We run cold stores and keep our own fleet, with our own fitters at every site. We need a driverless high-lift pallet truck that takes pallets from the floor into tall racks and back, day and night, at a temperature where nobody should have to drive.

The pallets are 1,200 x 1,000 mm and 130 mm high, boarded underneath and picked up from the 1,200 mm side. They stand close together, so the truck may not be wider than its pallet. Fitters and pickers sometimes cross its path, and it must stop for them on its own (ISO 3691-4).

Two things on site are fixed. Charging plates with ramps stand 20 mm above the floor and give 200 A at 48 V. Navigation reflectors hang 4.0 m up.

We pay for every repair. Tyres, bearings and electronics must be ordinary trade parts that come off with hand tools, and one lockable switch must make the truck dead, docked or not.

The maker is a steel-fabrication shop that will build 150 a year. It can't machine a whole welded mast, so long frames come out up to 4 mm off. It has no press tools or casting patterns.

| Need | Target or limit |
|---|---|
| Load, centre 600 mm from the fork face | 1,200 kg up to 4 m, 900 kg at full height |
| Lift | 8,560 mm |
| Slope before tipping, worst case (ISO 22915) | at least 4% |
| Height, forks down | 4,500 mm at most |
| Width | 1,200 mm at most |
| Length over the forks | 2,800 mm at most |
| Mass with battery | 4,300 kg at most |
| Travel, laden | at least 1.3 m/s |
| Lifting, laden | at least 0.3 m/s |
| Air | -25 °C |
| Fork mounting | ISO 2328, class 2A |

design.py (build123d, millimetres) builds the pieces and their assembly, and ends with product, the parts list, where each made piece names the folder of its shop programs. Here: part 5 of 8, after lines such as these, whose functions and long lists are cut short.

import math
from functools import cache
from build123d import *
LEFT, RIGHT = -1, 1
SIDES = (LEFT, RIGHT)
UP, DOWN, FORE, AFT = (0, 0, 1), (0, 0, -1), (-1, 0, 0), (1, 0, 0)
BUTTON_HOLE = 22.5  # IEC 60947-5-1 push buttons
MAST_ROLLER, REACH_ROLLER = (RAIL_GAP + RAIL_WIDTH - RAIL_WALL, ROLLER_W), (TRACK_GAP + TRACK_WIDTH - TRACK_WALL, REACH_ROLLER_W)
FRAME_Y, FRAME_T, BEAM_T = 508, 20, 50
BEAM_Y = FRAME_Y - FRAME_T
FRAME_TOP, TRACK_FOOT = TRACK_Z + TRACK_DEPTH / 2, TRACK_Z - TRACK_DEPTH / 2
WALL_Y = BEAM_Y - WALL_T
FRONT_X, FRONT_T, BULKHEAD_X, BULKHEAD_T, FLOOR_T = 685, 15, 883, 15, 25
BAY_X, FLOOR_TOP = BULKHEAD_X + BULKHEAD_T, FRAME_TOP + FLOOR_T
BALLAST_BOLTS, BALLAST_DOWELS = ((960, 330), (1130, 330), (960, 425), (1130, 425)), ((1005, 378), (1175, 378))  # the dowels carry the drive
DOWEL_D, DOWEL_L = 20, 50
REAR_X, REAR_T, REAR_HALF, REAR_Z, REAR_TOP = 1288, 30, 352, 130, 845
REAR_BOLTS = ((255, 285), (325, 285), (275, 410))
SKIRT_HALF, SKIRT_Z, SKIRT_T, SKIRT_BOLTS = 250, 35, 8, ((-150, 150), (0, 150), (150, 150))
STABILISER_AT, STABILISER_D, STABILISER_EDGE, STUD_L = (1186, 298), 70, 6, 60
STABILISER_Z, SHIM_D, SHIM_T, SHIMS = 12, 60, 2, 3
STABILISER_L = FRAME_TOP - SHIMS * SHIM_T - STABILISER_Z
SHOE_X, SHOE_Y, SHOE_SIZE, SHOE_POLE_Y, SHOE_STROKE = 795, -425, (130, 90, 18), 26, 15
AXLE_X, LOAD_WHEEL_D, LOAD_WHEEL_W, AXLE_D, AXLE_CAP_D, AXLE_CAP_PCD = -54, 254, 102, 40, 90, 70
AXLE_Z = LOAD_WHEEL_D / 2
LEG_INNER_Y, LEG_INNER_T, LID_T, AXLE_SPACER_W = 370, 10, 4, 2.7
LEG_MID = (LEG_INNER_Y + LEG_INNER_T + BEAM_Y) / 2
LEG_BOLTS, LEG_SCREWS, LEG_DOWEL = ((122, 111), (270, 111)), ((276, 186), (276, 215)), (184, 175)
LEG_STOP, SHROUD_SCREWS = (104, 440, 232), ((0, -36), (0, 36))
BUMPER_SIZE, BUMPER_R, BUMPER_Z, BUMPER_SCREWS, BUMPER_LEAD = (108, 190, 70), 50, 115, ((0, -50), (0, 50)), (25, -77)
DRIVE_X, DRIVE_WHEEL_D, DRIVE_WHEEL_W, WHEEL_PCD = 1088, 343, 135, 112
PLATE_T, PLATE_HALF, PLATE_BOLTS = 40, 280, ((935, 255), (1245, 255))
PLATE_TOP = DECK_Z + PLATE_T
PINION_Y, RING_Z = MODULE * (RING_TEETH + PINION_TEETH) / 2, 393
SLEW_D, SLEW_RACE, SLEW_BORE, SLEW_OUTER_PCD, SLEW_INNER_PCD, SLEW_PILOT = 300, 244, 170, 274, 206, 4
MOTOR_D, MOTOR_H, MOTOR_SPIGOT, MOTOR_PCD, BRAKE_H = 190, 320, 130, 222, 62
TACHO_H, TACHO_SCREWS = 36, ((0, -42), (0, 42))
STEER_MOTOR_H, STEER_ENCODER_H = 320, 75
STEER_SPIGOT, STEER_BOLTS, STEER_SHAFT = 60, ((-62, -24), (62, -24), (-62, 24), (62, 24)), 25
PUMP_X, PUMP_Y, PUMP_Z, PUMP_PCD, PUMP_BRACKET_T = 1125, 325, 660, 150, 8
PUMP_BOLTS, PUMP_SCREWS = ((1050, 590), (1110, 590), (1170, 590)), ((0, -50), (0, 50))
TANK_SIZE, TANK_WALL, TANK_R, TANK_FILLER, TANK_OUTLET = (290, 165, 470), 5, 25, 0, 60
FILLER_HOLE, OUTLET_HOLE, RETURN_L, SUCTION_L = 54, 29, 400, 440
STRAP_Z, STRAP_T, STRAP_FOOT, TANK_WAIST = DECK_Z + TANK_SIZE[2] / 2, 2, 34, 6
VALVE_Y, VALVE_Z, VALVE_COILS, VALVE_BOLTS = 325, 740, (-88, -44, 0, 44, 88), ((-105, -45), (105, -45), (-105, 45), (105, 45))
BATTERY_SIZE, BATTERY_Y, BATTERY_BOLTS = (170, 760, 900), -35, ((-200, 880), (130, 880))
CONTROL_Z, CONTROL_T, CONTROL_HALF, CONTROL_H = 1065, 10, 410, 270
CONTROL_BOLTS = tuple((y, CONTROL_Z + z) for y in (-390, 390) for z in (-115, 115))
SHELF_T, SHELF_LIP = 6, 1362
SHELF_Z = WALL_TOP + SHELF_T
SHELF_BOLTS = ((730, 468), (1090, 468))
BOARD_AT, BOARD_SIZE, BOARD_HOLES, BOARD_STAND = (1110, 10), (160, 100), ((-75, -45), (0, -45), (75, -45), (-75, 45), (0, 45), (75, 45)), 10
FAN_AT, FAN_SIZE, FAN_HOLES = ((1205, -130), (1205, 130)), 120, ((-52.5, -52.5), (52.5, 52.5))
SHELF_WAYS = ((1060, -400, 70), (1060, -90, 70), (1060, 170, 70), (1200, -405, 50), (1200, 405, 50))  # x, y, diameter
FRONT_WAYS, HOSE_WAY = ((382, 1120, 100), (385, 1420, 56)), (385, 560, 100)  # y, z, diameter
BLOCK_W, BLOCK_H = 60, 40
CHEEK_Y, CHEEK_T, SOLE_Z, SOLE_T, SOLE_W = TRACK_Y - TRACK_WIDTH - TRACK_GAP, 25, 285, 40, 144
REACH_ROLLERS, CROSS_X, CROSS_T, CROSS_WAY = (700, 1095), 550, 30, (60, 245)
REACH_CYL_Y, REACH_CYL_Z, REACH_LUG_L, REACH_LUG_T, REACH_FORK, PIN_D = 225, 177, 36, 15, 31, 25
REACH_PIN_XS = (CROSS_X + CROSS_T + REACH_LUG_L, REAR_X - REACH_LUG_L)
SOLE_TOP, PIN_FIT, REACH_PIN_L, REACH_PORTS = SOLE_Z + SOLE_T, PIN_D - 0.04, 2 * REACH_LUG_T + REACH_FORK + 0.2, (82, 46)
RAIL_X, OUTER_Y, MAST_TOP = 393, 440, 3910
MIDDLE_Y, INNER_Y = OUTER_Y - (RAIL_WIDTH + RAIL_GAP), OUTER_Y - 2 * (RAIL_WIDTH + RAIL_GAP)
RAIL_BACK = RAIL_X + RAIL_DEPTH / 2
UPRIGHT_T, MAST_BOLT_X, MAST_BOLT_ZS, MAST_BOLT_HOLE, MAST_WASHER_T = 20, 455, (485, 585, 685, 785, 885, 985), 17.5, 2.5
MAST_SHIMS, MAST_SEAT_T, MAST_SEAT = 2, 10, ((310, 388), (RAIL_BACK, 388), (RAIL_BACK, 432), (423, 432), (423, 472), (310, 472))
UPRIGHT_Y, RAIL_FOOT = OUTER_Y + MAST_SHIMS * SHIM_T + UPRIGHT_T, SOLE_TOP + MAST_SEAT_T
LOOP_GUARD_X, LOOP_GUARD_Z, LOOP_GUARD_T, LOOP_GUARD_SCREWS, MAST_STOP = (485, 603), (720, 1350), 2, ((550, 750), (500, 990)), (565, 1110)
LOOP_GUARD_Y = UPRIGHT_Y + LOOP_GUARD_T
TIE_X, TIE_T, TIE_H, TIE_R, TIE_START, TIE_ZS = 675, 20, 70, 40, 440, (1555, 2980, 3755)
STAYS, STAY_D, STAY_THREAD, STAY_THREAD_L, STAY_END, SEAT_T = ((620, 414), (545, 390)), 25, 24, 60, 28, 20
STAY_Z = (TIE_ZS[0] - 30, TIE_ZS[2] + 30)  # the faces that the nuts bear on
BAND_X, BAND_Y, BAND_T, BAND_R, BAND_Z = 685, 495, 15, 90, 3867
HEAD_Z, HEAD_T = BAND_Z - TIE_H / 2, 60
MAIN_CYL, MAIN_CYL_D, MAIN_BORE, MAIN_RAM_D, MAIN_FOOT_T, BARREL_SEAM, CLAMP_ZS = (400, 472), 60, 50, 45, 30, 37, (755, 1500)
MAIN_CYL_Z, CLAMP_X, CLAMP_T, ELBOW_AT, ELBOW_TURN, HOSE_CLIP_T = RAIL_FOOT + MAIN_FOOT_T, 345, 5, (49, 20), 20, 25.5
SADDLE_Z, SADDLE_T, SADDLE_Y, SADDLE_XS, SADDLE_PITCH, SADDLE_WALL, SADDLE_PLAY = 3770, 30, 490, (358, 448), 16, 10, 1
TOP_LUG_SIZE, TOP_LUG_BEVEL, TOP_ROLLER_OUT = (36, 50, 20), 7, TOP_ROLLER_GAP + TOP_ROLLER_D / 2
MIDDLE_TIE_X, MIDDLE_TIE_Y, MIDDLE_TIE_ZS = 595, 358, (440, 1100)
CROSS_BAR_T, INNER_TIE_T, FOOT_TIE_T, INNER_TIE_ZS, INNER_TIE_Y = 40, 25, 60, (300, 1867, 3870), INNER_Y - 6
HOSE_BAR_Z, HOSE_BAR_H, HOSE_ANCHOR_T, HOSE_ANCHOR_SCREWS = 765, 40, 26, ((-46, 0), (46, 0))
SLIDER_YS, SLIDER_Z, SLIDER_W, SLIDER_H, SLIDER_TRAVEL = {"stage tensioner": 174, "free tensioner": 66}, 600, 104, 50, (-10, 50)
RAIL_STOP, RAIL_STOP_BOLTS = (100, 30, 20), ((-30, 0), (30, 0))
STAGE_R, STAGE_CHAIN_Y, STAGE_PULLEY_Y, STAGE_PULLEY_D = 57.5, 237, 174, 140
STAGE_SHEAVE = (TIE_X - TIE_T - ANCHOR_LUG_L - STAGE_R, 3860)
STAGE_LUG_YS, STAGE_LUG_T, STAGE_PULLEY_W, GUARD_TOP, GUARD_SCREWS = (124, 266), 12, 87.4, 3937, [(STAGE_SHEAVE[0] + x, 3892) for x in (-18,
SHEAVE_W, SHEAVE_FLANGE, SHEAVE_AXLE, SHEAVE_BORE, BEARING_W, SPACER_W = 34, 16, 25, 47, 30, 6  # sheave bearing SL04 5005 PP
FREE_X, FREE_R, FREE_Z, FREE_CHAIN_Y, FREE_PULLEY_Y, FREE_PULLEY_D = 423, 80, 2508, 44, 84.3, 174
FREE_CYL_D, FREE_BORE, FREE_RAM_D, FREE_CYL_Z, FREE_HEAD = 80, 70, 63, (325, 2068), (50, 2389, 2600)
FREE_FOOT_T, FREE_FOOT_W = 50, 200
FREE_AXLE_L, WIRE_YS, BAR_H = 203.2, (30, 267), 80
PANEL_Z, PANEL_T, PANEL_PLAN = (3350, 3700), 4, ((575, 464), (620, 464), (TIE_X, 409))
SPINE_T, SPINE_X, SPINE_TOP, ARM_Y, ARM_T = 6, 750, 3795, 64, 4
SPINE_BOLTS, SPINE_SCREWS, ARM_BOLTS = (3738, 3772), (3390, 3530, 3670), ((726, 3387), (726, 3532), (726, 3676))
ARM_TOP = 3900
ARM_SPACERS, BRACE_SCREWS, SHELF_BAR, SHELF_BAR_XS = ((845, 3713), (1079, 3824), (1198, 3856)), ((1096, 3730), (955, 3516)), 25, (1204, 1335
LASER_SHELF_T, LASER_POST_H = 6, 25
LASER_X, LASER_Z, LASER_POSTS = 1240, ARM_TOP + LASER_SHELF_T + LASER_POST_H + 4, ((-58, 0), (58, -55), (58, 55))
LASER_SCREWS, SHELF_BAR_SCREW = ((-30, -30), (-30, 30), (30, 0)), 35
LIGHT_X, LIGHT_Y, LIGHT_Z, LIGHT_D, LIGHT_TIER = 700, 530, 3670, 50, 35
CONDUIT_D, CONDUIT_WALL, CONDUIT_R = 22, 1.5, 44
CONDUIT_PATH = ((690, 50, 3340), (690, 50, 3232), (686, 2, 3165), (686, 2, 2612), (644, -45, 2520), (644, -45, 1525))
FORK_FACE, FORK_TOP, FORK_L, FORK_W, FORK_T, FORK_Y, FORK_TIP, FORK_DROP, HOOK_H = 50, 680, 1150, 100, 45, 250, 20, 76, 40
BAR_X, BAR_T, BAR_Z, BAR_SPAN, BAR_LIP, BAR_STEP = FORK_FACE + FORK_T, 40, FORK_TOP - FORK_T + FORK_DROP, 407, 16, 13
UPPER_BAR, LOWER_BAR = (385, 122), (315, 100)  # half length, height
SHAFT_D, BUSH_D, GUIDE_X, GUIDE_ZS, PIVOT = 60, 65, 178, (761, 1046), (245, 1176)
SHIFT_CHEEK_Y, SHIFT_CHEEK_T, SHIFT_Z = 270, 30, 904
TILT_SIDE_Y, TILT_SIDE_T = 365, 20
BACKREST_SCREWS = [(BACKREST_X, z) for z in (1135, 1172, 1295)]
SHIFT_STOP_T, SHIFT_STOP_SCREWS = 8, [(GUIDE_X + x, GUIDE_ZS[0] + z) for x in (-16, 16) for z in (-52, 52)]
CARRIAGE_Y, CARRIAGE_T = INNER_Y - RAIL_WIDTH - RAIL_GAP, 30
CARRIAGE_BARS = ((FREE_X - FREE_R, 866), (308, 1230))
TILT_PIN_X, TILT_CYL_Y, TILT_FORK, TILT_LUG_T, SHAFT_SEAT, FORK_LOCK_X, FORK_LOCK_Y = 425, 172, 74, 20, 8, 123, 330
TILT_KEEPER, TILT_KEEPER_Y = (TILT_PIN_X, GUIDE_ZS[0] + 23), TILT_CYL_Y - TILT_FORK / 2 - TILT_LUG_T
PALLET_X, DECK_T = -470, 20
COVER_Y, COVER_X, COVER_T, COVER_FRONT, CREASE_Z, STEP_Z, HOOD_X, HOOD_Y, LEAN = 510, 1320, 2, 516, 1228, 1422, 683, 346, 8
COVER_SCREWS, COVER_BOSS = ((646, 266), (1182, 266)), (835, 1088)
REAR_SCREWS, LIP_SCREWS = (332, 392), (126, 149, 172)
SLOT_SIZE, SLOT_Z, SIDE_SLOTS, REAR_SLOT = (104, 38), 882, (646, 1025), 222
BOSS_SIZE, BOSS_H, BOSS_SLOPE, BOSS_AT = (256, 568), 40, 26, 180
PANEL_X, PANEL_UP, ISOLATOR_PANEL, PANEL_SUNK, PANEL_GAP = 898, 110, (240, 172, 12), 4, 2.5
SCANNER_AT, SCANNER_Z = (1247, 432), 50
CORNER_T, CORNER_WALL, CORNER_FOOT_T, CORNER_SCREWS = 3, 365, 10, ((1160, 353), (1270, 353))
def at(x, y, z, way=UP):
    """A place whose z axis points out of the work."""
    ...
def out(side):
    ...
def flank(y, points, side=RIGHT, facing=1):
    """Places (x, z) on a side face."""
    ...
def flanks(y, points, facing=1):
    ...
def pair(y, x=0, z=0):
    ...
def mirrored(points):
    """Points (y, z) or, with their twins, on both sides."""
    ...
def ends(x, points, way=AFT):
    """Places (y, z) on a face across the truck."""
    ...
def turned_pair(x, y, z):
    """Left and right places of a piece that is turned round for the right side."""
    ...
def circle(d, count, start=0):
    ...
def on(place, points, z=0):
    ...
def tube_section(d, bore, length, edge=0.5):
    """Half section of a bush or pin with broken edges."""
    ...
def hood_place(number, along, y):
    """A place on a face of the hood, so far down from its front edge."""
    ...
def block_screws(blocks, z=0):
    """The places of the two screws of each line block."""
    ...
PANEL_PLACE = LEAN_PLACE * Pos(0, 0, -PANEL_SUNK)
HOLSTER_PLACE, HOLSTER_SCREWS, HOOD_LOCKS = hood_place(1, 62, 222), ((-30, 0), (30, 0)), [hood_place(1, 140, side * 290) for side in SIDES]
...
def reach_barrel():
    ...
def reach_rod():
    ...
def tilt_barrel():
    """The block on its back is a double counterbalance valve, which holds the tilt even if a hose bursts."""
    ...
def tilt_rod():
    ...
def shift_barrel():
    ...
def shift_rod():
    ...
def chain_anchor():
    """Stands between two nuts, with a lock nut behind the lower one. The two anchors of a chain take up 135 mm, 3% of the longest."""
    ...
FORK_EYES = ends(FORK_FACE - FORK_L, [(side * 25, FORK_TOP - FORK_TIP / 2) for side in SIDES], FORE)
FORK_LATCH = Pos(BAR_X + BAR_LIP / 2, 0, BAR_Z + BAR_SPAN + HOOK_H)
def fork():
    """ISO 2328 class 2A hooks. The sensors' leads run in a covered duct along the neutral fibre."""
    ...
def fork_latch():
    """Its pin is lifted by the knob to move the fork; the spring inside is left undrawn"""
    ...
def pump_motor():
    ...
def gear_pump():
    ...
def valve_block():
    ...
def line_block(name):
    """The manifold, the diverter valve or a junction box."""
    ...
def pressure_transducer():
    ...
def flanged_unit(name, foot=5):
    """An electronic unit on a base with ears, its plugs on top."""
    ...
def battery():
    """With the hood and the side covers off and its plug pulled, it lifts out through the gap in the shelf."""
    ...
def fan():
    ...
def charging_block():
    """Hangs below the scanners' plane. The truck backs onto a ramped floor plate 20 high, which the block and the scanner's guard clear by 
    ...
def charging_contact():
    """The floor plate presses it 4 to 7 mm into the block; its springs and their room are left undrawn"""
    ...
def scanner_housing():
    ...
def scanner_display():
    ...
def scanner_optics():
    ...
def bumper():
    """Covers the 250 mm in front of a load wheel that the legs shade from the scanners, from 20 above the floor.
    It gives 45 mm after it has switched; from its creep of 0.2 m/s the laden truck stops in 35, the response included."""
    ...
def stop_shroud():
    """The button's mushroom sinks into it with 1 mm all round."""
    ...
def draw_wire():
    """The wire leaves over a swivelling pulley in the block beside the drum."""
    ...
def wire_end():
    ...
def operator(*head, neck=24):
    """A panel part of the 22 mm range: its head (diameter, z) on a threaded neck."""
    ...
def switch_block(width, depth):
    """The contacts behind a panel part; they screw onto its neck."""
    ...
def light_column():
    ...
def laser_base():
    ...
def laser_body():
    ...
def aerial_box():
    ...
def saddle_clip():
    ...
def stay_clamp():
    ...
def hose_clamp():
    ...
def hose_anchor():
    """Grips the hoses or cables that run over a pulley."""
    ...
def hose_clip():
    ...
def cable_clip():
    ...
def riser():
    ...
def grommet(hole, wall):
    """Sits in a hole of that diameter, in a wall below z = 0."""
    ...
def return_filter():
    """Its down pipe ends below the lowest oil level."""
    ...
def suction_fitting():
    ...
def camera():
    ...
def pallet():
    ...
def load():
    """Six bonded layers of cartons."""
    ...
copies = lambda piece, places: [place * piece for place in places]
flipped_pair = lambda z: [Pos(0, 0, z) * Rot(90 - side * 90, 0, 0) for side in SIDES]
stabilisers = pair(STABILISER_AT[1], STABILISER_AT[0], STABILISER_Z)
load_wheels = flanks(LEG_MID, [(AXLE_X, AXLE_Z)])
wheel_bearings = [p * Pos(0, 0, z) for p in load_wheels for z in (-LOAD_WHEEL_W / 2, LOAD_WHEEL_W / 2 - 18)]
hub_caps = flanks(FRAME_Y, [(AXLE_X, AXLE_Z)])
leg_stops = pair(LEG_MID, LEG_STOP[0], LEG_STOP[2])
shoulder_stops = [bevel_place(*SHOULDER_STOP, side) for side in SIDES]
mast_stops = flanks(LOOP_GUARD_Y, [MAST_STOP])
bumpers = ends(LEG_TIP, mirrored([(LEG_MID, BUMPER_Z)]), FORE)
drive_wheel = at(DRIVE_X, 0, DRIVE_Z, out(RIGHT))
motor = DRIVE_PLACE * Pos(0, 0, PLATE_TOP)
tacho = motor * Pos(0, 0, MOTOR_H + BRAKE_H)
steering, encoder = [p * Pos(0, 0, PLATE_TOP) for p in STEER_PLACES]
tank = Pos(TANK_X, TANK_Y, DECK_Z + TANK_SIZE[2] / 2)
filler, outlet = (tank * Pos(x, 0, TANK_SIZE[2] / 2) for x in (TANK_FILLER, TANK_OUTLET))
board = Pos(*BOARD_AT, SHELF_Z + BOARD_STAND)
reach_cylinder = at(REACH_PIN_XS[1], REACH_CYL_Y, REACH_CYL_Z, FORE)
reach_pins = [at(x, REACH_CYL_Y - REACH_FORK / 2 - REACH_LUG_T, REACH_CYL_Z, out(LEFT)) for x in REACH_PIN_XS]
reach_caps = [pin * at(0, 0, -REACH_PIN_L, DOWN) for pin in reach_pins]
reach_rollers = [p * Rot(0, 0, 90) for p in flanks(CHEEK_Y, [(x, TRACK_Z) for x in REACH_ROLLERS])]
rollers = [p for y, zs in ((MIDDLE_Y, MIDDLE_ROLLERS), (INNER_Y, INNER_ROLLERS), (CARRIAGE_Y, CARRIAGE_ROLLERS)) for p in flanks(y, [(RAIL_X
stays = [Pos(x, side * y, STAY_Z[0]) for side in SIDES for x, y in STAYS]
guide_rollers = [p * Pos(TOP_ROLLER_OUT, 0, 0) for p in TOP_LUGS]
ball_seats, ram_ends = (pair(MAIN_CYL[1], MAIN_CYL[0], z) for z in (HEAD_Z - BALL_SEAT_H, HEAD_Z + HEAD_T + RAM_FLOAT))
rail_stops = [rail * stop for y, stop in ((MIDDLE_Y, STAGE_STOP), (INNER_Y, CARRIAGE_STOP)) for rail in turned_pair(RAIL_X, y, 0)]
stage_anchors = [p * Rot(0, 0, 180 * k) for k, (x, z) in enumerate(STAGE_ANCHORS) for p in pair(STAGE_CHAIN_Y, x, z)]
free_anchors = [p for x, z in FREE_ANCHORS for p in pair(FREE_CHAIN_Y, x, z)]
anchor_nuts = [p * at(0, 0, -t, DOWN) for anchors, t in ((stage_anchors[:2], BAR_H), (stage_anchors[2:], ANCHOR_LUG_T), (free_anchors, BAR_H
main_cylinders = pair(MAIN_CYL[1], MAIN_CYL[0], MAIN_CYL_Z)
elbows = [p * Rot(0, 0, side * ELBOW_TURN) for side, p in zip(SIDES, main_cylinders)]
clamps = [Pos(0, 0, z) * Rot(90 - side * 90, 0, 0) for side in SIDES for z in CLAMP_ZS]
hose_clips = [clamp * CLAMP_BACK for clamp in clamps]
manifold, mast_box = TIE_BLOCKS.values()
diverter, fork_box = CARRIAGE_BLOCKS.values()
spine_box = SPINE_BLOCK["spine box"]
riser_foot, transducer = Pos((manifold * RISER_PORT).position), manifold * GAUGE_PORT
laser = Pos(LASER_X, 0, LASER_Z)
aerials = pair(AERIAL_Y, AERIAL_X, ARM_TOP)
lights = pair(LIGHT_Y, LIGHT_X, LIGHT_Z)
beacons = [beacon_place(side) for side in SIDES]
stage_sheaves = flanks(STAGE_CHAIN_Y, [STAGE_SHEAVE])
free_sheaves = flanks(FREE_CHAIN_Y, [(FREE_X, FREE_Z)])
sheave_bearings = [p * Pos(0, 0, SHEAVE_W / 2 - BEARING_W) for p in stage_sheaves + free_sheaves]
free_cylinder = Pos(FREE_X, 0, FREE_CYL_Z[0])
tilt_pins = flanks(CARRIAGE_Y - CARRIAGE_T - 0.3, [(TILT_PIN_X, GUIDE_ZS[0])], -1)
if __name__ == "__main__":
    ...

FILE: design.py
    end_caps = ([at(DRIVE_X, side * PINION_Y, RING_Z, DOWN) for side in SIDES] + reach_caps[:1]
                + flanks(STAGE_LUG_YS[1] + STAGE_LUG_T / 2, [STAGE_SHEAVE]) + flanks(STAGE_LUG_YS[0] - STAGE_LUG_T / 2, [STAGE_SHEAVE], -1)
                + flanks(FREE_AXLE_L / 2, [(FREE_X, FREE_Z)]) + flanks(TILT_KEEPER_Y, [TILT_KEEPER], -1) + reach_caps[1:])
    tilt_cylinders = [at(TILT_PIN_X, side * TILT_CYL_Y, GUIDE_ZS[0], FORE) for side in SIDES]
    shift_cylinder = at(GUIDE_X, TILT_SIDE_T - TILT_SIDE_Y, SHIFT_Z, out(RIGHT))
    pallet_camera = Pos(BAR_X + BAR_T / 2, 0, CAMERA_Z)
    corner_feet = [Pos(x, side * y, SHELF_Z + CORNER_FOOT_T) for side in SIDES for x, y in CORNER_SCREWS]
    panel_face = PANEL_PLACE * Pos(0, 0, ISOLATOR_PANEL[2])

    assembly = Compound(children=[
        Location() * make_floor(),  # Floor-1
        *copies(make_reach_track(), TRACK_PLACES),  # Reach track
        Location() * make_leg_beam(LEFT),  # Left leg beam-1
        Location() * make_leg_beam(RIGHT),  # Right leg beam-1
        *copies(make_frame_side(), pair(FRAME_Y - FRAME_T / 2)),  # Frame side
        Location() * make_side_wall(LEFT),  # Left side wall-1
        Location() * make_side_wall(RIGHT),  # Right side wall-1
        Location() * make_front_wall(),  # Front wall-1
        Location() * make_bulkhead(),  # Bulkhead-1
        Location() * make_ballast_block(LEFT),  # Left ballast block-1
        Location() * make_ballast_block(RIGHT),  # Right ballast block-1
        *copies(hex_bolt(16, 70), flanks(BEAM_Y, BALLAST_BOLTS)),  # Ballast bolt
        *copies(dowel(), flanks(WALL_Y - DOWEL_L / 2, BALLAST_DOWELS)),  # Ballast dowel
        *copies(make_stabiliser(), stabilisers),  # Stabiliser
        *copies(round_unit(*shank(20, STUD_L), (20, 0), (0, 0)), [p * Pos(0, 0, STABILISER_L + (SHIMS * SHIM_T + STUD_L) / 2) for p in stabilisers]),  # Stabiliser stud
        *copies(ring(SHIM_D, 21, 0, SHIM_T), [p * Pos(0, 0, STABILISER_L + k * SHIM_T) for p in stabilisers for k in range(SHIMS)]),  # Stabiliser shim
        Location() * make_rear_plate(),  # Rear plate-1
        Location() * make_counterweight(),  # Counterweight-1
        *copies(sunk_screw(12, 50), ends(REAR_X + REAR_T, mirrored(REAR_BOLTS))),  # Rear plate screw
        Location() * make_skirt(),  # Skirt-1
        *copies(sunk_screw(8, 40), ends(REAR_X + REAR_T, SKIRT_BOLTS)),  # Skirt screw
        *copies(make_collector_shim(), [SHOE_PLACE * Pos(0, 0, (k - SHIMS) * SHIM_T) for k in range(SHIMS)]),  # Collector shim
        SHOE_PLACE * charging_block(),  # Charging block-1
        *copies(charging_contact(), [SHOE_PLACE * p for p in pair(SHOE_POLE_Y)]),  # Charging contact
        *copies(cap_screw(8, 30), on(SHOE_PLACE, SHOE_SCREWS, SHOE_SIZE[2] - 8)),  # Collector screw
        *copies(make_scanner_bracket(), SCANNER_PLACES),  # Scanner bracket
        *copies(scanner_housing(), [*SCANNER_PLACES, FRONT_SCANNER]),  # Scanner housing
        *copies(scanner_optics(), [*SCANNER_PLACES, FRONT_SCANNER]),  # Scanner optics
        *copies(scanner_display(), [*SCANNER_PLACES, FRONT_SCANNER]),  # Scanner display
        *copies(button_screw(5, 8), [place * p for place in SCANNER_PLACES for p in SCANNER_PLUGS]),  # Scanner lug screw
        *copies(cap_screw(6, 20), [place * p for place in SCANNER_PLACES for p in ends(-SCANNER_BACK - SCANNER_BRACKET_T, SCANNER_SCREWS, FORE)]),  # Scanner screw
        *copies(cap_screw(6, 20), [p * Rot(180, 0, 0) for place in SCANNER_PLACES for p in on(place, SCANNER_HANG, FRAME_TOP - SCANNER_Z - SCANNER_BRACKET_T)]),  # Scanner bracket screw
        Location() * make_leg_plate(LEFT),  # Left leg plate-1
        Location() * make_leg_plate(RIGHT),  # Right leg plate-1
        *copies(make_leg_inner_plate(), pair(LEG_INNER_Y + LEG_INNER_T / 2)),  # Leg inner plate
        *copies(make_leg_web(), pair(LEG_MID)),  # Leg web
        *copies(make_leg_lid(), pair(LEG_MID)),  # Leg lid
        *copies(sunk_screw(16, 50), flanks(FRAME_Y, LEG_BOLTS)),  # Leg bolt
        *copies(sunk_screw(8, 35), flanks(FRAME_Y, LEG_SCREWS)),  # Leg screw
        *copies(dowel(), flanks(FRAME_Y - 54, [LEG_DOWEL])),  # Leg dowel
        *copies(tyre(LOAD_WHEEL_D, 204, LOAD_WHEEL_W), load_wheels),  # Load tyre
        *copies(load_wheel_hub(), load_wheels),  # Load wheel hub
        *copies(ring(80, 53.8, 0, 18), wheel_bearings),  # Wheel bearing outer ring
        *copies(ring(53.2, AXLE_D, 0, 18), wheel_bearings),  # Wheel bearing inner ring
        *copies(make_axle_spacer(), [p * Pos(0, 0, z) for p in load_wheels for z in (-LOAD_WHEEL_W / 2 - AXLE_SPACER_W, LOAD_WHEEL_W / 2)]),  # Axle spacer
        *copies(make_bearing_spacer(), [p * Pos(0, 0, 18 - LOAD_WHEEL_W / 2) for p in load_wheels]),  # Bearing spacer
        *copies(make_load_axle(), flanks(LEG_INNER_Y, [(AXLE_X, AXLE_Z)])),  # Load axle
        *copies(make_hub_cap(), hub_caps),  # Hub cap
        *copies(button_screw(5, 12), [p for cap in hub_caps for p in on(cap, circle(AXLE_CAP_PCD, 4, 45), 4)]),  # Hub cap screw
        *copies(button_screw(8, 16), [cap * Pos(0, 0, 4) for cap in hub_caps]),  # Axle screw
        *copies(bumper(), bumpers),  # Bumper
        *copies(button_screw(4, 8), [p for place in bumpers for p in on(place, BUMPER_SCREWS, 3)]),  # Bumper screw
        *copies(stop_shroud(), leg_stops),  # Stop shroud
        *copies(button_screw(4, 6), [p for place in leg_stops for p in on(place, SHROUD_SCREWS, 2)]),  # Shroud screw
        *copies(ring(44, BUTTON_HOLE, 0, 2), mast_stops + shoulder_stops),  # Stop collar
        *copies(operator((28, 0), (28, 9), (22, 9), (22, 14), (36, 16), (35, 24), (20, 28)), [p * Pos(0, 0, 2) for p in leg_stops + shoulder_stops + mast_stops]),  # Stop button
        *copies(switch_block(32, 36), [p * Pos(0, 0, -t) for stops, t in ((leg_stops, LID_T), (shoulder_stops, CORNER_T), (mast_stops, LOOP_GUARD_T)) for p in stops]),  # Stop contacts
        DRIVE_PLACE * gearbox_case(),  # Gearbox case-1
        DRIVE_PLACE * gearbox_shaft(0),  # Gearbox input shaft-1
        DRIVE_PLACE * gearbox_shaft(1),  # Gearbox layshaft-1
        DRIVE_PLACE * gearbox_shaft(2),  # Gearbox wheel shaft-1
        drive_wheel * tyre(DRIVE_WHEEL_D, 270, DRIVE_WHEEL_W),  # Drive tyre-1
        drive_wheel * drive_wheel_rim(),  # Drive wheel rim-1
        *copies(hex_bolt(12, 35), on(drive_wheel, circle(WHEEL_PCD, 5), 24)),  # Wheel bolt
        DRIVE_PLACE * Pos(0, 0, RING_Z) * make_ring_gear(),  # Ring gear-1
        DRIVE_PLACE * slewing_inner_ring(),  # Slewing inner ring-1
        DRIVE_PLACE * slewing_outer_ring(),  # Slewing outer ring-1
        *copies(cap_screw(10, 60), on(DRIVE_PLACE, circle(SLEW_INNER_PCD, 8, 22.5), 439)),  # Ring gear screw
        Location() * make_drive_plate(),  # Drive plate-1
        *copies(cap_screw(10, 60), on(DRIVE_PLACE, circle(SLEW_OUTER_PCD, 8, 22.5), PLATE_TOP)),  # Slewing screw
        *copies(hex_bolt(16, 70), [Pos(x, side * y, PLATE_TOP) for side in SIDES for x, y in PLATE_BOLTS]),  # Drive plate bolt
        motor * traction_stator(),  # Traction stator-1
        motor * traction_rotor(),  # Traction rotor-1
        *copies(cap_screw(10, 30), on(motor, circle(MOTOR_PCD, 4, 45), 14)),  # Motor screw
        motor * Pos(0, 0, MOTOR_H) * brake_body(),  # Brake-1
        motor * Pos(0, 0, MOTOR_H) * brake_disc(),  # Brake disc-1
        *copies(cap_screw(8, 80), on(motor, circle(145, 3), MOTOR_H + BRAKE_H)),  # Brake screw
        tacho * traction_encoder(),  # Traction encoder-1
        tacho * traction_encoder_hub(),  # Traction encoder hub-1
        *copies(cap_screw(4, 12), on(tacho, TACHO_SCREWS, 3)),  # Traction encoder screw
        steering * steering_unit(STEER_MOTOR_H),  # Steering motor-1
        steering * steering_shaft(),  # Steering shaft-1
        encoder * steering_unit(STEER_ENCODER_H),  # Steering encoder-1
        encoder * steering_shaft(),  # Encoder shaft-1
        *copies(cap_screw(8, 25), on(steering, STEER_BOLTS, 10) + on(encoder, STEER_BOLTS, 10)),  # Steering screw
        *copies(make_pinion(), [p * Pos(0, 0, RING_Z) for p in STEER_PLACES]),  # Pinion
        Location() * make_pump_bracket(),  # Pump bracket-1
        *copies(hex_bolt(12, 30), flank(WALL_Y - PUMP_BRACKET_T, PUMP_BOLTS, RIGHT, -1)),  # Pump bracket bolt
        PUMP_PLACE * pump_motor(),  # Pump motor-1
        PUMP_PLACE * gear_pump(),  # Gear pump-1
        *copies(cap_screw(8, 35), [PUMP_PLACE * at(x, y, -20, DOWN) for x, y in PUMP_SCREWS]),  # Pump screw
        *copies(hex_bolt(10, 25), [p * Rot(180, 0, 0) for p in on(PUMP_PLACE, circle(PUMP_PCD, 4, 45), -PUMP_BRACKET_T)]),  # Pump bolt
        tank * make_tank(),  # Tank-1
        filler * grommet(FILLER_HOLE, TANK_WALL),  # Filler grommet-1
        outlet * grommet(OUTLET_HOLE, TANK_WALL),  # Outlet grommet-1
        filler * return_filter(),  # Return filter-1
        outlet * suction_fitting(),  # Suction fitting-1
        Location() * make_tank_strap(),  # Tank strap-1

        *copies(hex_bolt(8, 16), [p * Pos(0, 0, STRAP_T) for p in STRAP_SCREWS]),  # Strap bolt
        VALVE_PLACE * valve_block(),  # Valve block-1
        *copies(cap_screw(8, 80), on(VALVE_PLACE, VALVE_BOLTS, 70)),  # Valve block screw
        Pos(BULKHEAD_X - BATTERY_SIZE[0] / 2, BATTERY_Y, FLOOR_TOP) * battery(),  # Battery-1
        *copies(hex_bolt(12, 35), ends(BAY_X, BATTERY_BOLTS)),  # Battery bolt
        Location() * make_control_plate(),  # Control plate-1
        *copies(cap_screw(8, 20), ends(BAY_X + CONTROL_T, CONTROL_BOLTS)),  # Control plate screw
        *copies(flanged_unit("inverter"), [UNIT_PLACES["traction"], UNIT_PLACES["pump"]]),  # Inverter
        UNIT_PLACES["servo"] * flanged_unit("servo"),  # Steering servo-1
        UNIT_PLACES["contactor"] * flanged_unit("contactor"),  # Main contactor-1
        UNIT_PLACES["fuse"] * flanged_unit("fuse"),  # Main fuse-1
        UNIT_PLACES["steering fuse"] * flanged_unit("fuse"),  # Steering fuse-1
        UNIT_PLACES["control fuse"] * flanged_unit("fuse"),  # Control fuse-1
        *copies(cap_screw(6, 14), [p * Pos(0, 0, 5) for p in UNIT_SCREWS]),  # Unit screw
        Location() * make_control_shelf(),  # Control shelf-1
        *copies(grommet(50, SHELF_T), [Pos(x, y, SHELF_Z) for x, y, d in SHELF_WAYS if d == 50]),  # Small shelf grommet
        *copies(grommet(70, SHELF_T), [Pos(x, y, SHELF_Z) for x, y, d in SHELF_WAYS if d == 70]),  # Middle shelf grommet
        *copies(cap_screw(8, 20), [Pos(x, side * y, SHELF_Z) for side in SIDES for x, y in SHELF_BOLTS]),  # Shelf screw
        SHELF_PLACES["computer"] * flanged_unit("computer"),  # Guidance computer-1
        SHELF_PLACES["safety"] * flanged_unit("safety"),  # Safety controller-1
        SHELF_PLACES["converter"] * flanged_unit("converter"),  # Converter-1
        SHELF_PLACES["charge contactor"] * flanged_unit("charge contactor"),  # Charge contactor-1
        SHELF_PLACES["charge fuse"] * flanged_unit("fuse"),  # Charge fuse-1
        SHELF_PLACES["minus bar"] * flanged_unit("minus bar"),  # Minus bar-1
        SHELF_PLACES["precharge"] * flanged_unit("precharge"),  # Precharge unit-1
        *copies(cap_screw(6, 12), [p * Pos(0, 0, 5) for p in SHELF_UNIT_SCREWS]),  # Shelf unit screw
        *copies(spacer_bolt(3, 5.5, BOARD_STAND, 5), on(board, BOARD_HOLES, -BOARD_STAND)),  # Board spacer
        board * make_output_board(),  # Output board-1
        *copies(button_screw(3, 6), on(board, BOARD_HOLES, 1.6)),  # Board screw
        *copies(fan(), on(Pos(), FAN_AT, SHELF_Z)),  # Fan
        *copies(cap_screw(4, 30), [p * Pos(0, 0, 25) for p in FAN_SCREWS]),  # Fan screw
        *copies(draw_wire(), WIRE_PLACES),  # Draw-wire sensor
        *copies(cap_screw(6, 16), [p for place in WIRE_PLACES for p in on(place, WIRE_SCREWS, 6)]),  # Sensor screw
        *copies(wire_end(), WIRE_ENDS),  # Wire end
        reach_cylinder * reach_barrel(),  # Reach barrel-1
        reach_cylinder * reach_rod(),  # Reach rod-1
        *copies(make_reach_cheek(), pair(CHEEK_Y - CHEEK_T / 2)),  # Reach cheek
        Location() * make_reach_cross_member(),  # Reach cross member-1
        Location() * make_reach_floor(),  # Reach floor-1
        *copies(make_reach_lug(), [Pos(x, REACH_CYL_Y + side * (REACH_FORK + REACH_LUG_T) / 2, REACH_CYL_Z) * Rot(0, 0, 180 * k) for k, x in enumerate(REACH_PIN_XS) for side in SIDES]),  # Reach lug
        *copies(make_sole(), pair(CHEEK_Y - CHEEK_T + SOLE_W / 2)),  # Sole
        *copies(make_mast_seat(), flipped_pair(SOLE_TOP + MAST_SEAT_T / 2)),  # Mast seat
        *copies(make_upright(), pair(UPRIGHT_Y - UPRIGHT_T / 2)),  # Upright
        *copies(make_mast_shim(), [p for k in range(MAST_SHIMS) for p in pair(OUTER_Y + (k + 0.5) * SHIM_T)]),  # Mast shim
        Location() * make_loop_guard(),  # Loop guard-1
        *copies(button_screw(8, 16), flanks(LOOP_GUARD_Y, LOOP_GUARD_SCREWS)),  # Loop guard screw
        *copies(make_reach_pin(), reach_pins),  # Reach pin
        *copies(cap_screw(6, 40), [FRONT_SCANNER * p for p in ends(-SCANNER_BACK - CROSS_T, SCANNER_SCREWS, FORE)]),  # Front scanner screw
        *copies(roller_stub(*REACH_ROLLER), reach_rollers),  # Reach roller stub
        *copies(roller_ring(*REACH_ROLLER), reach_rollers),  # Reach roller
        *copies(roller_stub(*MAST_ROLLER), rollers),  # Roller stub
        *copies(roller_ring(*MAST_ROLLER), rollers),  # Roller
        *copies(make_outer_rail(LEFT), turned_pair(RAIL_X, OUTER_Y, 0)[:1]),  # Left outer rail
        *copies(make_outer_rail(RIGHT), turned_pair(RAIL_X, OUTER_Y, 0)[1:]),  # Right outer rail
        Pos(0, 0, TIE_ZS[0]) * make_outer_tie(0),  # Low tie-1
        Pos(0, 0, TIE_ZS[1]) * make_outer_tie(1),  # Cross tie-1
        Pos(0, 0, TIE_ZS[2]) * make_outer_tie(2),  # Top tie-1
        *copies(make_tie_gusset(), pair(OUTER_Y + 5)),  # Tie gusset
        *copies(make_knee_gusset(), pair(OUTER_Y + 5)),  # Knee gusset
        Pos(HOSE_ANCHORS[3].position) * make_cable_stand(),  # Cable stand-1
        *copies(make_guide_lug(), TOP_LUGS),  # Guide lug
        *copies(guide_roller_stud(), guide_rollers),  # Guide roller stud
        *copies(guide_roller(), guide_rollers),  # Guide roller
        *copies(nut(16, 24, 8), [p * at(0, 0, -TOP_LUG_SIZE[2], DOWN) * Rot(0, 0, 30) for p in guide_rollers]),  # Guide roller nut
        *copies(make_lifting_eye(), [p for z in TIE_ZS[1:] for p in pair(OUTER_Y + 7.5, RAIL_BACK + 34, z - TIE_H / 2)]),  # Lifting eye
        *copies(make_stay_seat(), flipped_pair(STAY_Z[0] + SEAT_T / 2) + flipped_pair(STAY_Z[1] - SEAT_T / 2)),  # Stay seat
        *copies(make_stay(), [p * Pos(0, 0, -STAY_END) for p in stays]),  # Stay
        *copies(nut(STAY_THREAD, 36, 21.5), [p * Rot(180, 0, 0) for p in stays] + [p * Pos(0, 0, STAY_Z[1] - STAY_Z[0]) for p in stays]),  # Stay nut
        *copies(make_anchor_lug(), stage_anchors[2:]),  # Anchor lug
        *copies(chain_anchor(), stage_anchors + free_anchors),  # Chain anchor
        *copies(nut(16, 24, 14.8), anchor_nuts + stage_anchors + free_anchors),  # Anchor nut
        *copies(nut(16, 24, 8), [p * Pos(0, 0, 14.8) for p in anchor_nuts]),  # Anchor lock nut
        *copies(make_cylinder_foot(), pair(MAIN_CYL[1], MAIN_CYL[0])),  # Cylinder foot
        *copies(main_barrel(LEFT), main_cylinders[:1]),  # Left main barrel
        *copies(main_barrel(RIGHT), main_cylinders[1:]),  # Right main barrel
        *copies(barrel_elbow(), elbows),  # Barrel elbow
        *copies(main_ram(), main_cylinders),  # Main ram
        *copies(set_screw(8, 16), [p * at(28.4, 0, -MAIN_FOOT_T / 2, AFT) for p in main_cylinders]),  # Foot set screw
        *copies(make_cylinder_clamp(), clamps),  # Cylinder clamp
        *copies(set_screw(6, 25), [clamp * CLAMP_FRONT * Pos(0, 0, 25 - CLAMP_T) for clamp in clamps]),  # Clamp stud
        *copies(hose_clip(), hose_clips),  # Hose clip
        *copies(cap_screw(4, 30), [p * Pos(0, 0, HOSE_CLIP_T) for p in hose_clips]),  # Hose clip screw
        *copies(hex_bolt(8, 16), flanks(OUTER_Y + CLAMP_T, [(CLAMP_X, z) for z in CLAMP_ZS])),  # Clamp bolt
        *copies(make_barrel_saddle(), flipped_pair(SADDLE_Z)),  # Barrel saddle
        *copies(cap_screw(6, 60), flanks(SADDLE_Y, SADDLE_SCREWS[0])),  # Front saddle screw
        *copies(cap_screw(6, 45), flanks(SADDLE_Y, SADDLE_SCREWS[1])),  # Rear saddle screw
        *copies(ring(28, 15, 0, MAST_WASHER_T), flanks(UPRIGHT_Y, [(MAST_BOLT_X, z) for z in MAST_BOLT_ZS])),  # Mast washer
        *copies(hex_bolt(14, 40), flanks(UPRIGHT_Y + MAST_WASHER_T, [(MAST_BOLT_X, z) for z in MAST_BOLT_ZS])),  # Mast bolt
        Location() * make_conduit(),  # Conduit-1
        *copies(round_unit((12, -12), (19.2, -12), (19.2, 0), (CONDUIT_D, 0), (CONDUIT_D, 3), (12, 3)), [at(*CONDUIT_PATH[0]), at(*CONDUIT_PATH[-1], DOWN)]),  # Conduit bush
        *copies(saddle_clip(), CLIP_PLACES),  # Conduit clip
        *copies(button_screw(6, 16), [p for place in CLIP_PLACES for p in on(place, CLIP_SCREWS, 2)]),  # Clip screw
        *copies(line_block("junction box"), [mast_box, fork_box]),  # Junction box
        spine_box * line_block("spine box"),  # Spine box-1
        manifold * line_block("manifold"),  # Manifold-1
        transducer * pressure_transducer(),  # Pressure transducer-1
        riser_foot * riser(),  # Riser-1
        diverter * line_block("diverter"),  # Diverter valve-1
        *copies(cap_screw(6, 50), block_screws(TIE_BLOCKS, BLOCK_H) + block_screws(CARRIAGE_BLOCKS, BLOCK_H)),  # Block screw
        *copies(cap_screw(6, 50), block_screws(SPINE_BLOCK, BLOCK_H)),  # Spine box screw
        Location() * make_arm_spine(),  # Arm spine-1
        *copies(hex_bolt(12, 25), ends(TIE_X + SPINE_T, [(0, z) for z in SPINE_BOLTS])),  # Spine bolt
        Location() * make_top_panel(),  # Top panel-1
        *copies(cable_clip(), [p * Pos(0, 0, -t) for clips, t in ((CABLE_CLIPS, PANEL_T), (LEG_CLIPS, LID_T)) for p in clips]),  # Cable clip
        *copies(button_screw(4, 12), CABLE_CLIPS + LEG_CLIPS),  # Cable clip screw
        *copies(button_screw(10, 16), TIE_SCREWS),  # Tie screw
        *copies(button_screw(8, 20), ends(TIE_X + SPINE_T, [(0, z) for z in SPINE_SCREWS])),  # Panel screw
        *copies(stay_clamp(), STAY_CLAMPS),  # Stay clamp
        *copies(button_screw(6, 16), [place * p * Pos(0, 0, PANEL_T) for place in STAY_CLAMPS for p in STAY_CLAMP_SCREWS]),  # Stay clamp screw
        *copies(make_arm_side(), pair(ARM_Y - ARM_T / 2)),  # Arm side
        Location() * make_arm_brace(),  # Arm brace-1
        *copies(make_arm_spacer(), flank(ARM_Y - ARM_T, ARM_SPACERS, LEFT, -1)),  # Arm spacer
        *copies(make_shelf_bar(), [Pos(x, 0, ARM_TOP - SHELF_BAR / 2) for x in SHELF_BAR_XS]),  # Shelf bar
        *copies(button_screw(8, 16), flanks(ARM_Y, (*ARM_SPACERS, *((x, ARM_TOP - SHELF_BAR / 2) for x in SHELF_BAR_XS)))),  # Arm screw
        *copies(button_screw(8, 20), flanks(ARM_Y, BRACE_SCREWS) + flanks(ARM_Y + SPINE_T, ARM_BOLTS)),  # Arm bolt
        *copies(lock_nut(8), flanks(ARM_Y - 2 * ARM_T, BRACE_SCREWS, -1) + flanks(ARM_Y - ARM_T, ARM_BOLTS, -1) + ends(TIE_X - PANEL_T, [(0, z) for z in SPINE_SCREWS], FORE)),  # Arm nut
        Location() * make_laser_shelf(),  # Laser shelf-1
        *copies(button_screw(6, 16), [p for x in SHELF_BAR_XS for p in pair(SHELF_BAR_SCREW, x, ARM_TOP + LASER_SHELF_T)]),  # Laser shelf screw
        *copies(spacer_bolt(6, 10, LASER_POST_H, 8), on(laser, LASER_POSTS, -LASER_POST_H - 4)),  # Laser post
        laser * make_levelling_plate(),  # Levelling plate-1
        *copies(button_screw(6, 12), on(laser, LASER_POSTS)),  # Levelling screw
        laser * laser_base(),  # Laser base-1
        laser * laser_body(),  # Laser body-1
        laser * round_unit((0, 56), (68, 56), (60, 97), (0, 97)),  # Laser window-1
        laser * round_unit((0, 97), (82, 97), (82, 100), (60, 103), (0, 103)),  # Laser cap-1
        *copies(button_screw(5, 12), [p * Rot(180, 0, 0) for p in on(laser, LASER_SCREWS, -4)]),  # Laser screw
        *copies(aerial_box(), aerials),  # Aerial box
        *copies(round_unit((0, 0), (14, 0), (14, 12), (8, 12), (8, 22), (14, 24), (14, 80), (8, 84), (0, 84)), aerials),  # Aerial
        *copies(button_screw(4, 16), [p for place in aerials for p in on(place, AERIAL_SCREWS, LASER_SHELF_T)]),  # Aerial screw
        LIGHT_PLACES[LEFT] * make_light_bracket(LEFT),  # Left light bracket-1
        LIGHT_PLACES[RIGHT] * make_light_bracket(RIGHT),  # Right light bracket-1
        *copies(lock_nut(6), [LIGHT_PLACES[side] * p * at(0, 0, -PANEL_T, DOWN) for side in SIDES for p in LIGHT_SCREWS]),  # Light bracket nut
        *copies(button_screw(6, 16), [LIGHT_PLACES[side] * p * Pos(0, 0, 3) for side in SIDES for p in LIGHT_SCREWS]),  # Light bracket screw
        *copies(light_column(), lights),  # Light column
        *copies(ring(LIGHT_D, 30, -55, -27), lights),  # Green tier
        *copies(ring(LIGHT_D, 30, -55, -27), [p * Pos(0, 0, -1 * LIGHT_TIER) for p in lights]),  # Yellow tier
        *copies(ring(LIGHT_D, 30, -55, -27), [p * Pos(0, 0, -2 * LIGHT_TIER) for p in lights]),  # Red tier
        *copies(ring(LIGHT_D, 30, -55, -27), [p * Pos(0, 0, -3 * LIGHT_TIER) for p in lights]),  # Blue tier
        *copies(nut(22, 28, 6), [p * Pos(0, 0, 3) for p in lights] + [p * Pos(0, 0, -10) for p in beacons]),  # Lamp nut
        *copies(make_middle_rail(), turned_pair(RAIL_X, MIDDLE_Y, 0)),  # Middle rail
        *copies(make_middle_tie(), [Pos(0, 0, z) for z in MIDDLE_TIE_ZS]),  # Middle tie
        Location() * make_crosshead(),  # Crosshead-1
        *copies(make_ram_head(), flipped_pair(HEAD_Z + HEAD_T / 2)),  # Ram head
        Pos(0, 0, BAND_Z) * make_top_band(),  # Top band-1
        *copies(make_wire_lug(), WIRE_ENDS[:2]),  # Wire lug
        *copies(ball_washer(), ball_seats),  # Ball washer
        *copies(ball_seat(), ball_seats),  # Ball seat
        *copies(ring(44, 17, 0, 6), ram_ends),  # Ram washer
        *copies(hex_bolt(16, 35), [p * Pos(0, 0, 6) for p in ram_ends]),  # Ram bolt
        *copies(make_sheave_lug(), [p for y in STAGE_LUG_YS for p in pair(y)]),  # Sheave lug
        *copies(make_stage_sheave(), stage_sheaves),  # Stage sheave
        *copies(make_free_sheave(), free_sheaves),  # Free sheave
        *copies(round_unit(*((d, z + 0.5) for d, z in tube_section(SHEAVE_BORE, 35.2, BEARING_W - 1, 0.3))), sheave_bearings),  # Sheave bearing outer ring
        *copies(ring(34.6, SHEAVE_AXLE, 0, BEARING_W), sheave_bearings),  # Sheave bearing inner ring
        *copies(make_sheave_spacer(), [p * Pos(0, 0, z) for p in stage_sheaves + free_sheaves for z in (SHEAVE_W / 2 - BEARING_W - SPACER_W, SHEAVE_W / 2)]),  # Sheave spacer
        *copies(make_stage_pulley(), flanks(STAGE_PULLEY_Y, [STAGE_SHEAVE])),  # Stage pulley
        *copies(make_free_pulley(), flanks(FREE_PULLEY_Y, [(FREE_X, FREE_Z)])),  # Free pulley
        *copies(make_stage_axle(), flanks(sum(STAGE_LUG_YS) / 2, [STAGE_SHEAVE])),  # Stage axle
        *copies(make_stage_guard(), turned_pair(STAGE_SHEAVE[0], STAGE_LUG_T / 2 - STAGE_LUG_YS[0], 0)[::-1]),  # Stage guard
        *copies(button_screw(6, 12), flanks(STAGE_LUG_YS[0] - STAGE_LUG_T / 2 - 3, GUARD_SCREWS, -1) + pair(13, FREE_X, FREE_HEAD[2] + 3)),  # Guard screw
        *copies(make_inner_rail(), turned_pair(RAIL_X, INNER_Y, 0)),  # Inner rail
        *copies(make_rail_stop(), rail_stops),  # Rail stop
        *copies(hex_bolt(10, 30), [p for stop in rail_stops for p in on(stop, RAIL_STOP_BOLTS, RAIL_STOP[2])]),  # Rail stop bolt
        Pos(0, 0, INNER_TIE_ZS[0]) * make_foot_tie(),  # Foot tie-1
        Location() * make_hose_bar(),  # Hose bar-1
        *copies(make_tensioner_slider(), [Pos(RAIL_BACK + INNER_TIE_T / 2, y, SLIDER_Z) for y in SLIDER_YS.values()]),  # Tensioner slider
        *copies(shoulder_screw(), SLIDER_RODS),  # Tensioner screw
        *copies(make_tensioner_spring(), SLIDER_RODS),  # Tensioner spring
        *copies(hose_anchor(), HOSE_ANCHORS),  # Hose anchor
        *copies(cap_screw(6, 40), [p for place in HOSE_ANCHORS for p in on(place, HOSE_ANCHOR_SCREWS, HOSE_ANCHOR_T)]),  # Hose anchor screw
        Pos(0, 0, INNER_TIE_ZS[2]) * make_inner_tie(),  # Inner tie-1
        Pos(0, 0, INNER_TIE_ZS[1]) * make_inner_anchor_tie(),  # Inner anchor tie-1
        *copies(hose_clamp(), [TIE_CLAMP, CARRIAGE_CLAMP]),  # Hose clamp
        CABLE_GUIDE * hose_clamp(),  # Cable guide-1
        *copies(cap_screw(6, 40), [p * Pos(0, 0, 30) for p in (TIE_CLAMP, CARRIAGE_CLAMP, CABLE_GUIDE)]),  # Hose clamp screw
        Location() * make_free_foot(),  # Free foot-1
        Location() * make_free_collar(),  # Free collar-1
        free_cylinder * free_barrel(),  # Free barrel-1
        free_cylinder * at(0, 0, -FREE_FOOT_T, DOWN) * hex_bolt(16, 80),  # Free barrel bolt-1
        free_cylinder * free_ram(),  # Free ram-1
        Pos(FREE_X, 0, 0) * make_free_head(),  # Free head-1
        *copies(set_screw(8, 12), [at(FREE_X + 24.45, 0, FREE_HEAD[1] + 18, AFT), at(FREE_X + 24.49, 0, FREE_Z, AFT)]),  # Head set screw
        *copies(make_free_axle(), flank(0, [(FREE_X, FREE_Z)])),  # Free axle
        Pos(FREE_X, 0, 0) * make_free_guard(),  # Free guard-1
        *copies(make_carriage_cheek(), pair(CARRIAGE_Y - CARRIAGE_T / 2)),  # Carriage cheek
        Pos(CARRIAGE_BARS[0][0], 0, CARRIAGE_BARS[0][1]) * make_carriage_anchor_bar(),  # Carriage anchor bar-1
        Pos(CARRIAGE_BARS[1][0], 0, CARRIAGE_BARS[1][1]) * make_carriage_bar(),  # Carriage bar-1
        *copies(make_tilt_lug(), [p for side in SIDES for p in pair(TILT_CYL_Y + side * (TILT_FORK + TILT_LUG_T) / 2)]),  # Tilt lug
        *copies(make_tilt_pin(), tilt_pins),  # Tilt pin
        *copies(make_end_cap(), end_caps),  # End cap
        *copies(hex_bolt(8, 16), [p * Pos(0, 0, 4) for p in end_caps]),  # End cap bolt
        *copies(tilt_barrel(), tilt_cylinders),  # Tilt barrel
        *copies(tilt_rod(), tilt_cylinders),  # Tilt rod
        *copies(ring(BUSH_D + 0.04, SHAFT_D + 0.1, 0, CARRIAGE_T), flanks(CARRIAGE_Y - CARRIAGE_T, [PIVOT]) + flanks(SHIFT_CHEEK_Y - SHIFT_CHEEK_T / 2, [(GUIDE_X, z) for z in GUIDE_ZS])),  # Bush
        *copies(make_guide_shaft(), flank(0, (PIVOT, *((GUIDE_X, z) for z in GUIDE_ZS)))),  # Guide shaft
        *copies(make_pivot_spacer(), flanks(CARRIAGE_Y + 0.4, [PIVOT])),  # Pivot spacer
        Location() * make_tilt_side(LEFT),  # Left tilt side-1
        Location() * make_tilt_side(RIGHT),  # Right tilt side-1
        *copies(sunk_screw(12, 35), flanks(TILT_SIDE_Y, (PIVOT, *((GUIDE_X, z) for z in GUIDE_ZS)))),  # Shaft screw
        *copies(make_shift_stop(), pair(TILT_SIDE_Y - TILT_SIDE_T - SHIFT_STOP_T / 2)),  # Shift stop
        *copies(sunk_screw(8, 25), flanks(TILT_SIDE_Y, SHIFT_STOP_SCREWS)),  # Shift stop screw
        Location() * make_backrest_bar(),  # Backrest bar-1
        *copies(sunk_screw(10, 40), flanks(TILT_SIDE_Y, BACKREST_SCREWS)),  # Backrest screw
        shift_cylinder * shift_barrel(),  # Shift barrel-1
        *copies(sunk_screw(8, 35), flank(TILT_SIDE_Y, SHIFT_CYL_SCREWS, LEFT)),  # Shift cylinder screw
        shift_cylinder * shift_rod(),  # Shift rod-1
        *copies(hex_bolt(12, 40), flank(10, [(GUIDE_X, SHIFT_Z)])),  # Shift rod bolt
        Pos(BAR_X, 0, BAR_Z + BAR_SPAN - UPPER_BAR[1] / 2) * make_upper_fork_bar(),  # Upper fork bar-1
        Pos(BAR_X, 0, BAR_Z + LOWER_BAR[1] / 2) * make_lower_fork_bar(),  # Lower fork bar-1

        *copies(make_shift_cheek(), pair(SHIFT_CHEEK_Y)),  # Shift cheek
        Location() * make_shift_lug(),  # Shift lug-1
        *copies(fork(), pair(FORK_Y)),  # Fork
        *copies(fork_latch(), [p * FORK_LATCH for p in pair(FORK_Y)]),  # Fork latch
        *copies(cap_screw(10, 16), pair(FORK_LOCK_Y, FORK_LOCK_X, BAR_Z + BAR_SPAN - BAR_STEP)),  # Fork lock screw
        *copies(round_unit((0, -29), (8, -29), (8, -2), (11, -0.5), (0, -0.5)), [place * eye for place in pair(FORK_Y) for eye in FORK_EYES]),  # Fork tip sensor
        pallet_camera * camera(),  # Pallet camera-1
        *copies(cap_screw(5, 16), on(pallet_camera, CAMERA_SCREWS, 5)),  # Camera screw
        Pos(PALLET_X, 0, FORK_TOP) * pallet(),  # Pallet-1
        Pos(PALLET_X, 0, FORK_TOP + DECK_T) * load(),  # Load-1
        Location() * make_side_cover(LEFT),  # Left side cover-1
        Location() * make_side_cover(RIGHT),  # Right side cover-1
        *copies(spacer_bolt(8, 13, FRAME_T, 12), flanks(BEAM_Y, [COVER_BOSS])),  # Cover spacer
        *copies(button_screw(8, 12), flanks(COVER_Y, (*COVER_SCREWS, COVER_BOSS)) + ends(COVER_X, mirrored([REAR_SCREWS]))),  # Cover screw
        Location() * make_rear_cover(),  # Rear cover-1
        *copies(button_screw(4, 8), ends(COVER_X, mirrored([(y, SHELF_LIP - 19) for y in LIP_SCREWS]))),  # Lip screw
        *copies(make_vent_mat(), flanks(FRAME_Y, [(x, SLOT_Z) for x in SIDE_SLOTS], -1) + ends(COVER_X - COVER_T, mirrored([(REAR_SLOT, SLOT_Z)]), FORE)),  # Vent mat
        Location() * make_hood(),  # Hood-1
        hood_place(0, BOSS_AT, 0) * make_hood_boss(),  # Hood boss-1
        *copies(button_screw(6, 12), ends(HOOD_X, HOOD_SCREWS, FORE) + HOOD_LOCKS),  # Hood screw
        CORD_HOLE * grommet(CORD_D, COVER_T),  # Cord grommet-1
        at(FRONT_X, *FRONT_WAYS[1][:2], FORE) * grommet(FRONT_WAYS[1][2], FRONT_T),  # Harness grommet-1
        *copies(grommet(HOSE_WAY[2], FRONT_T), [at(FRONT_X, *FRONT_WAYS[0][:2], FORE), at(BAY_X, *HOSE_WAY[:2], AFT)]),  # Hose grommet
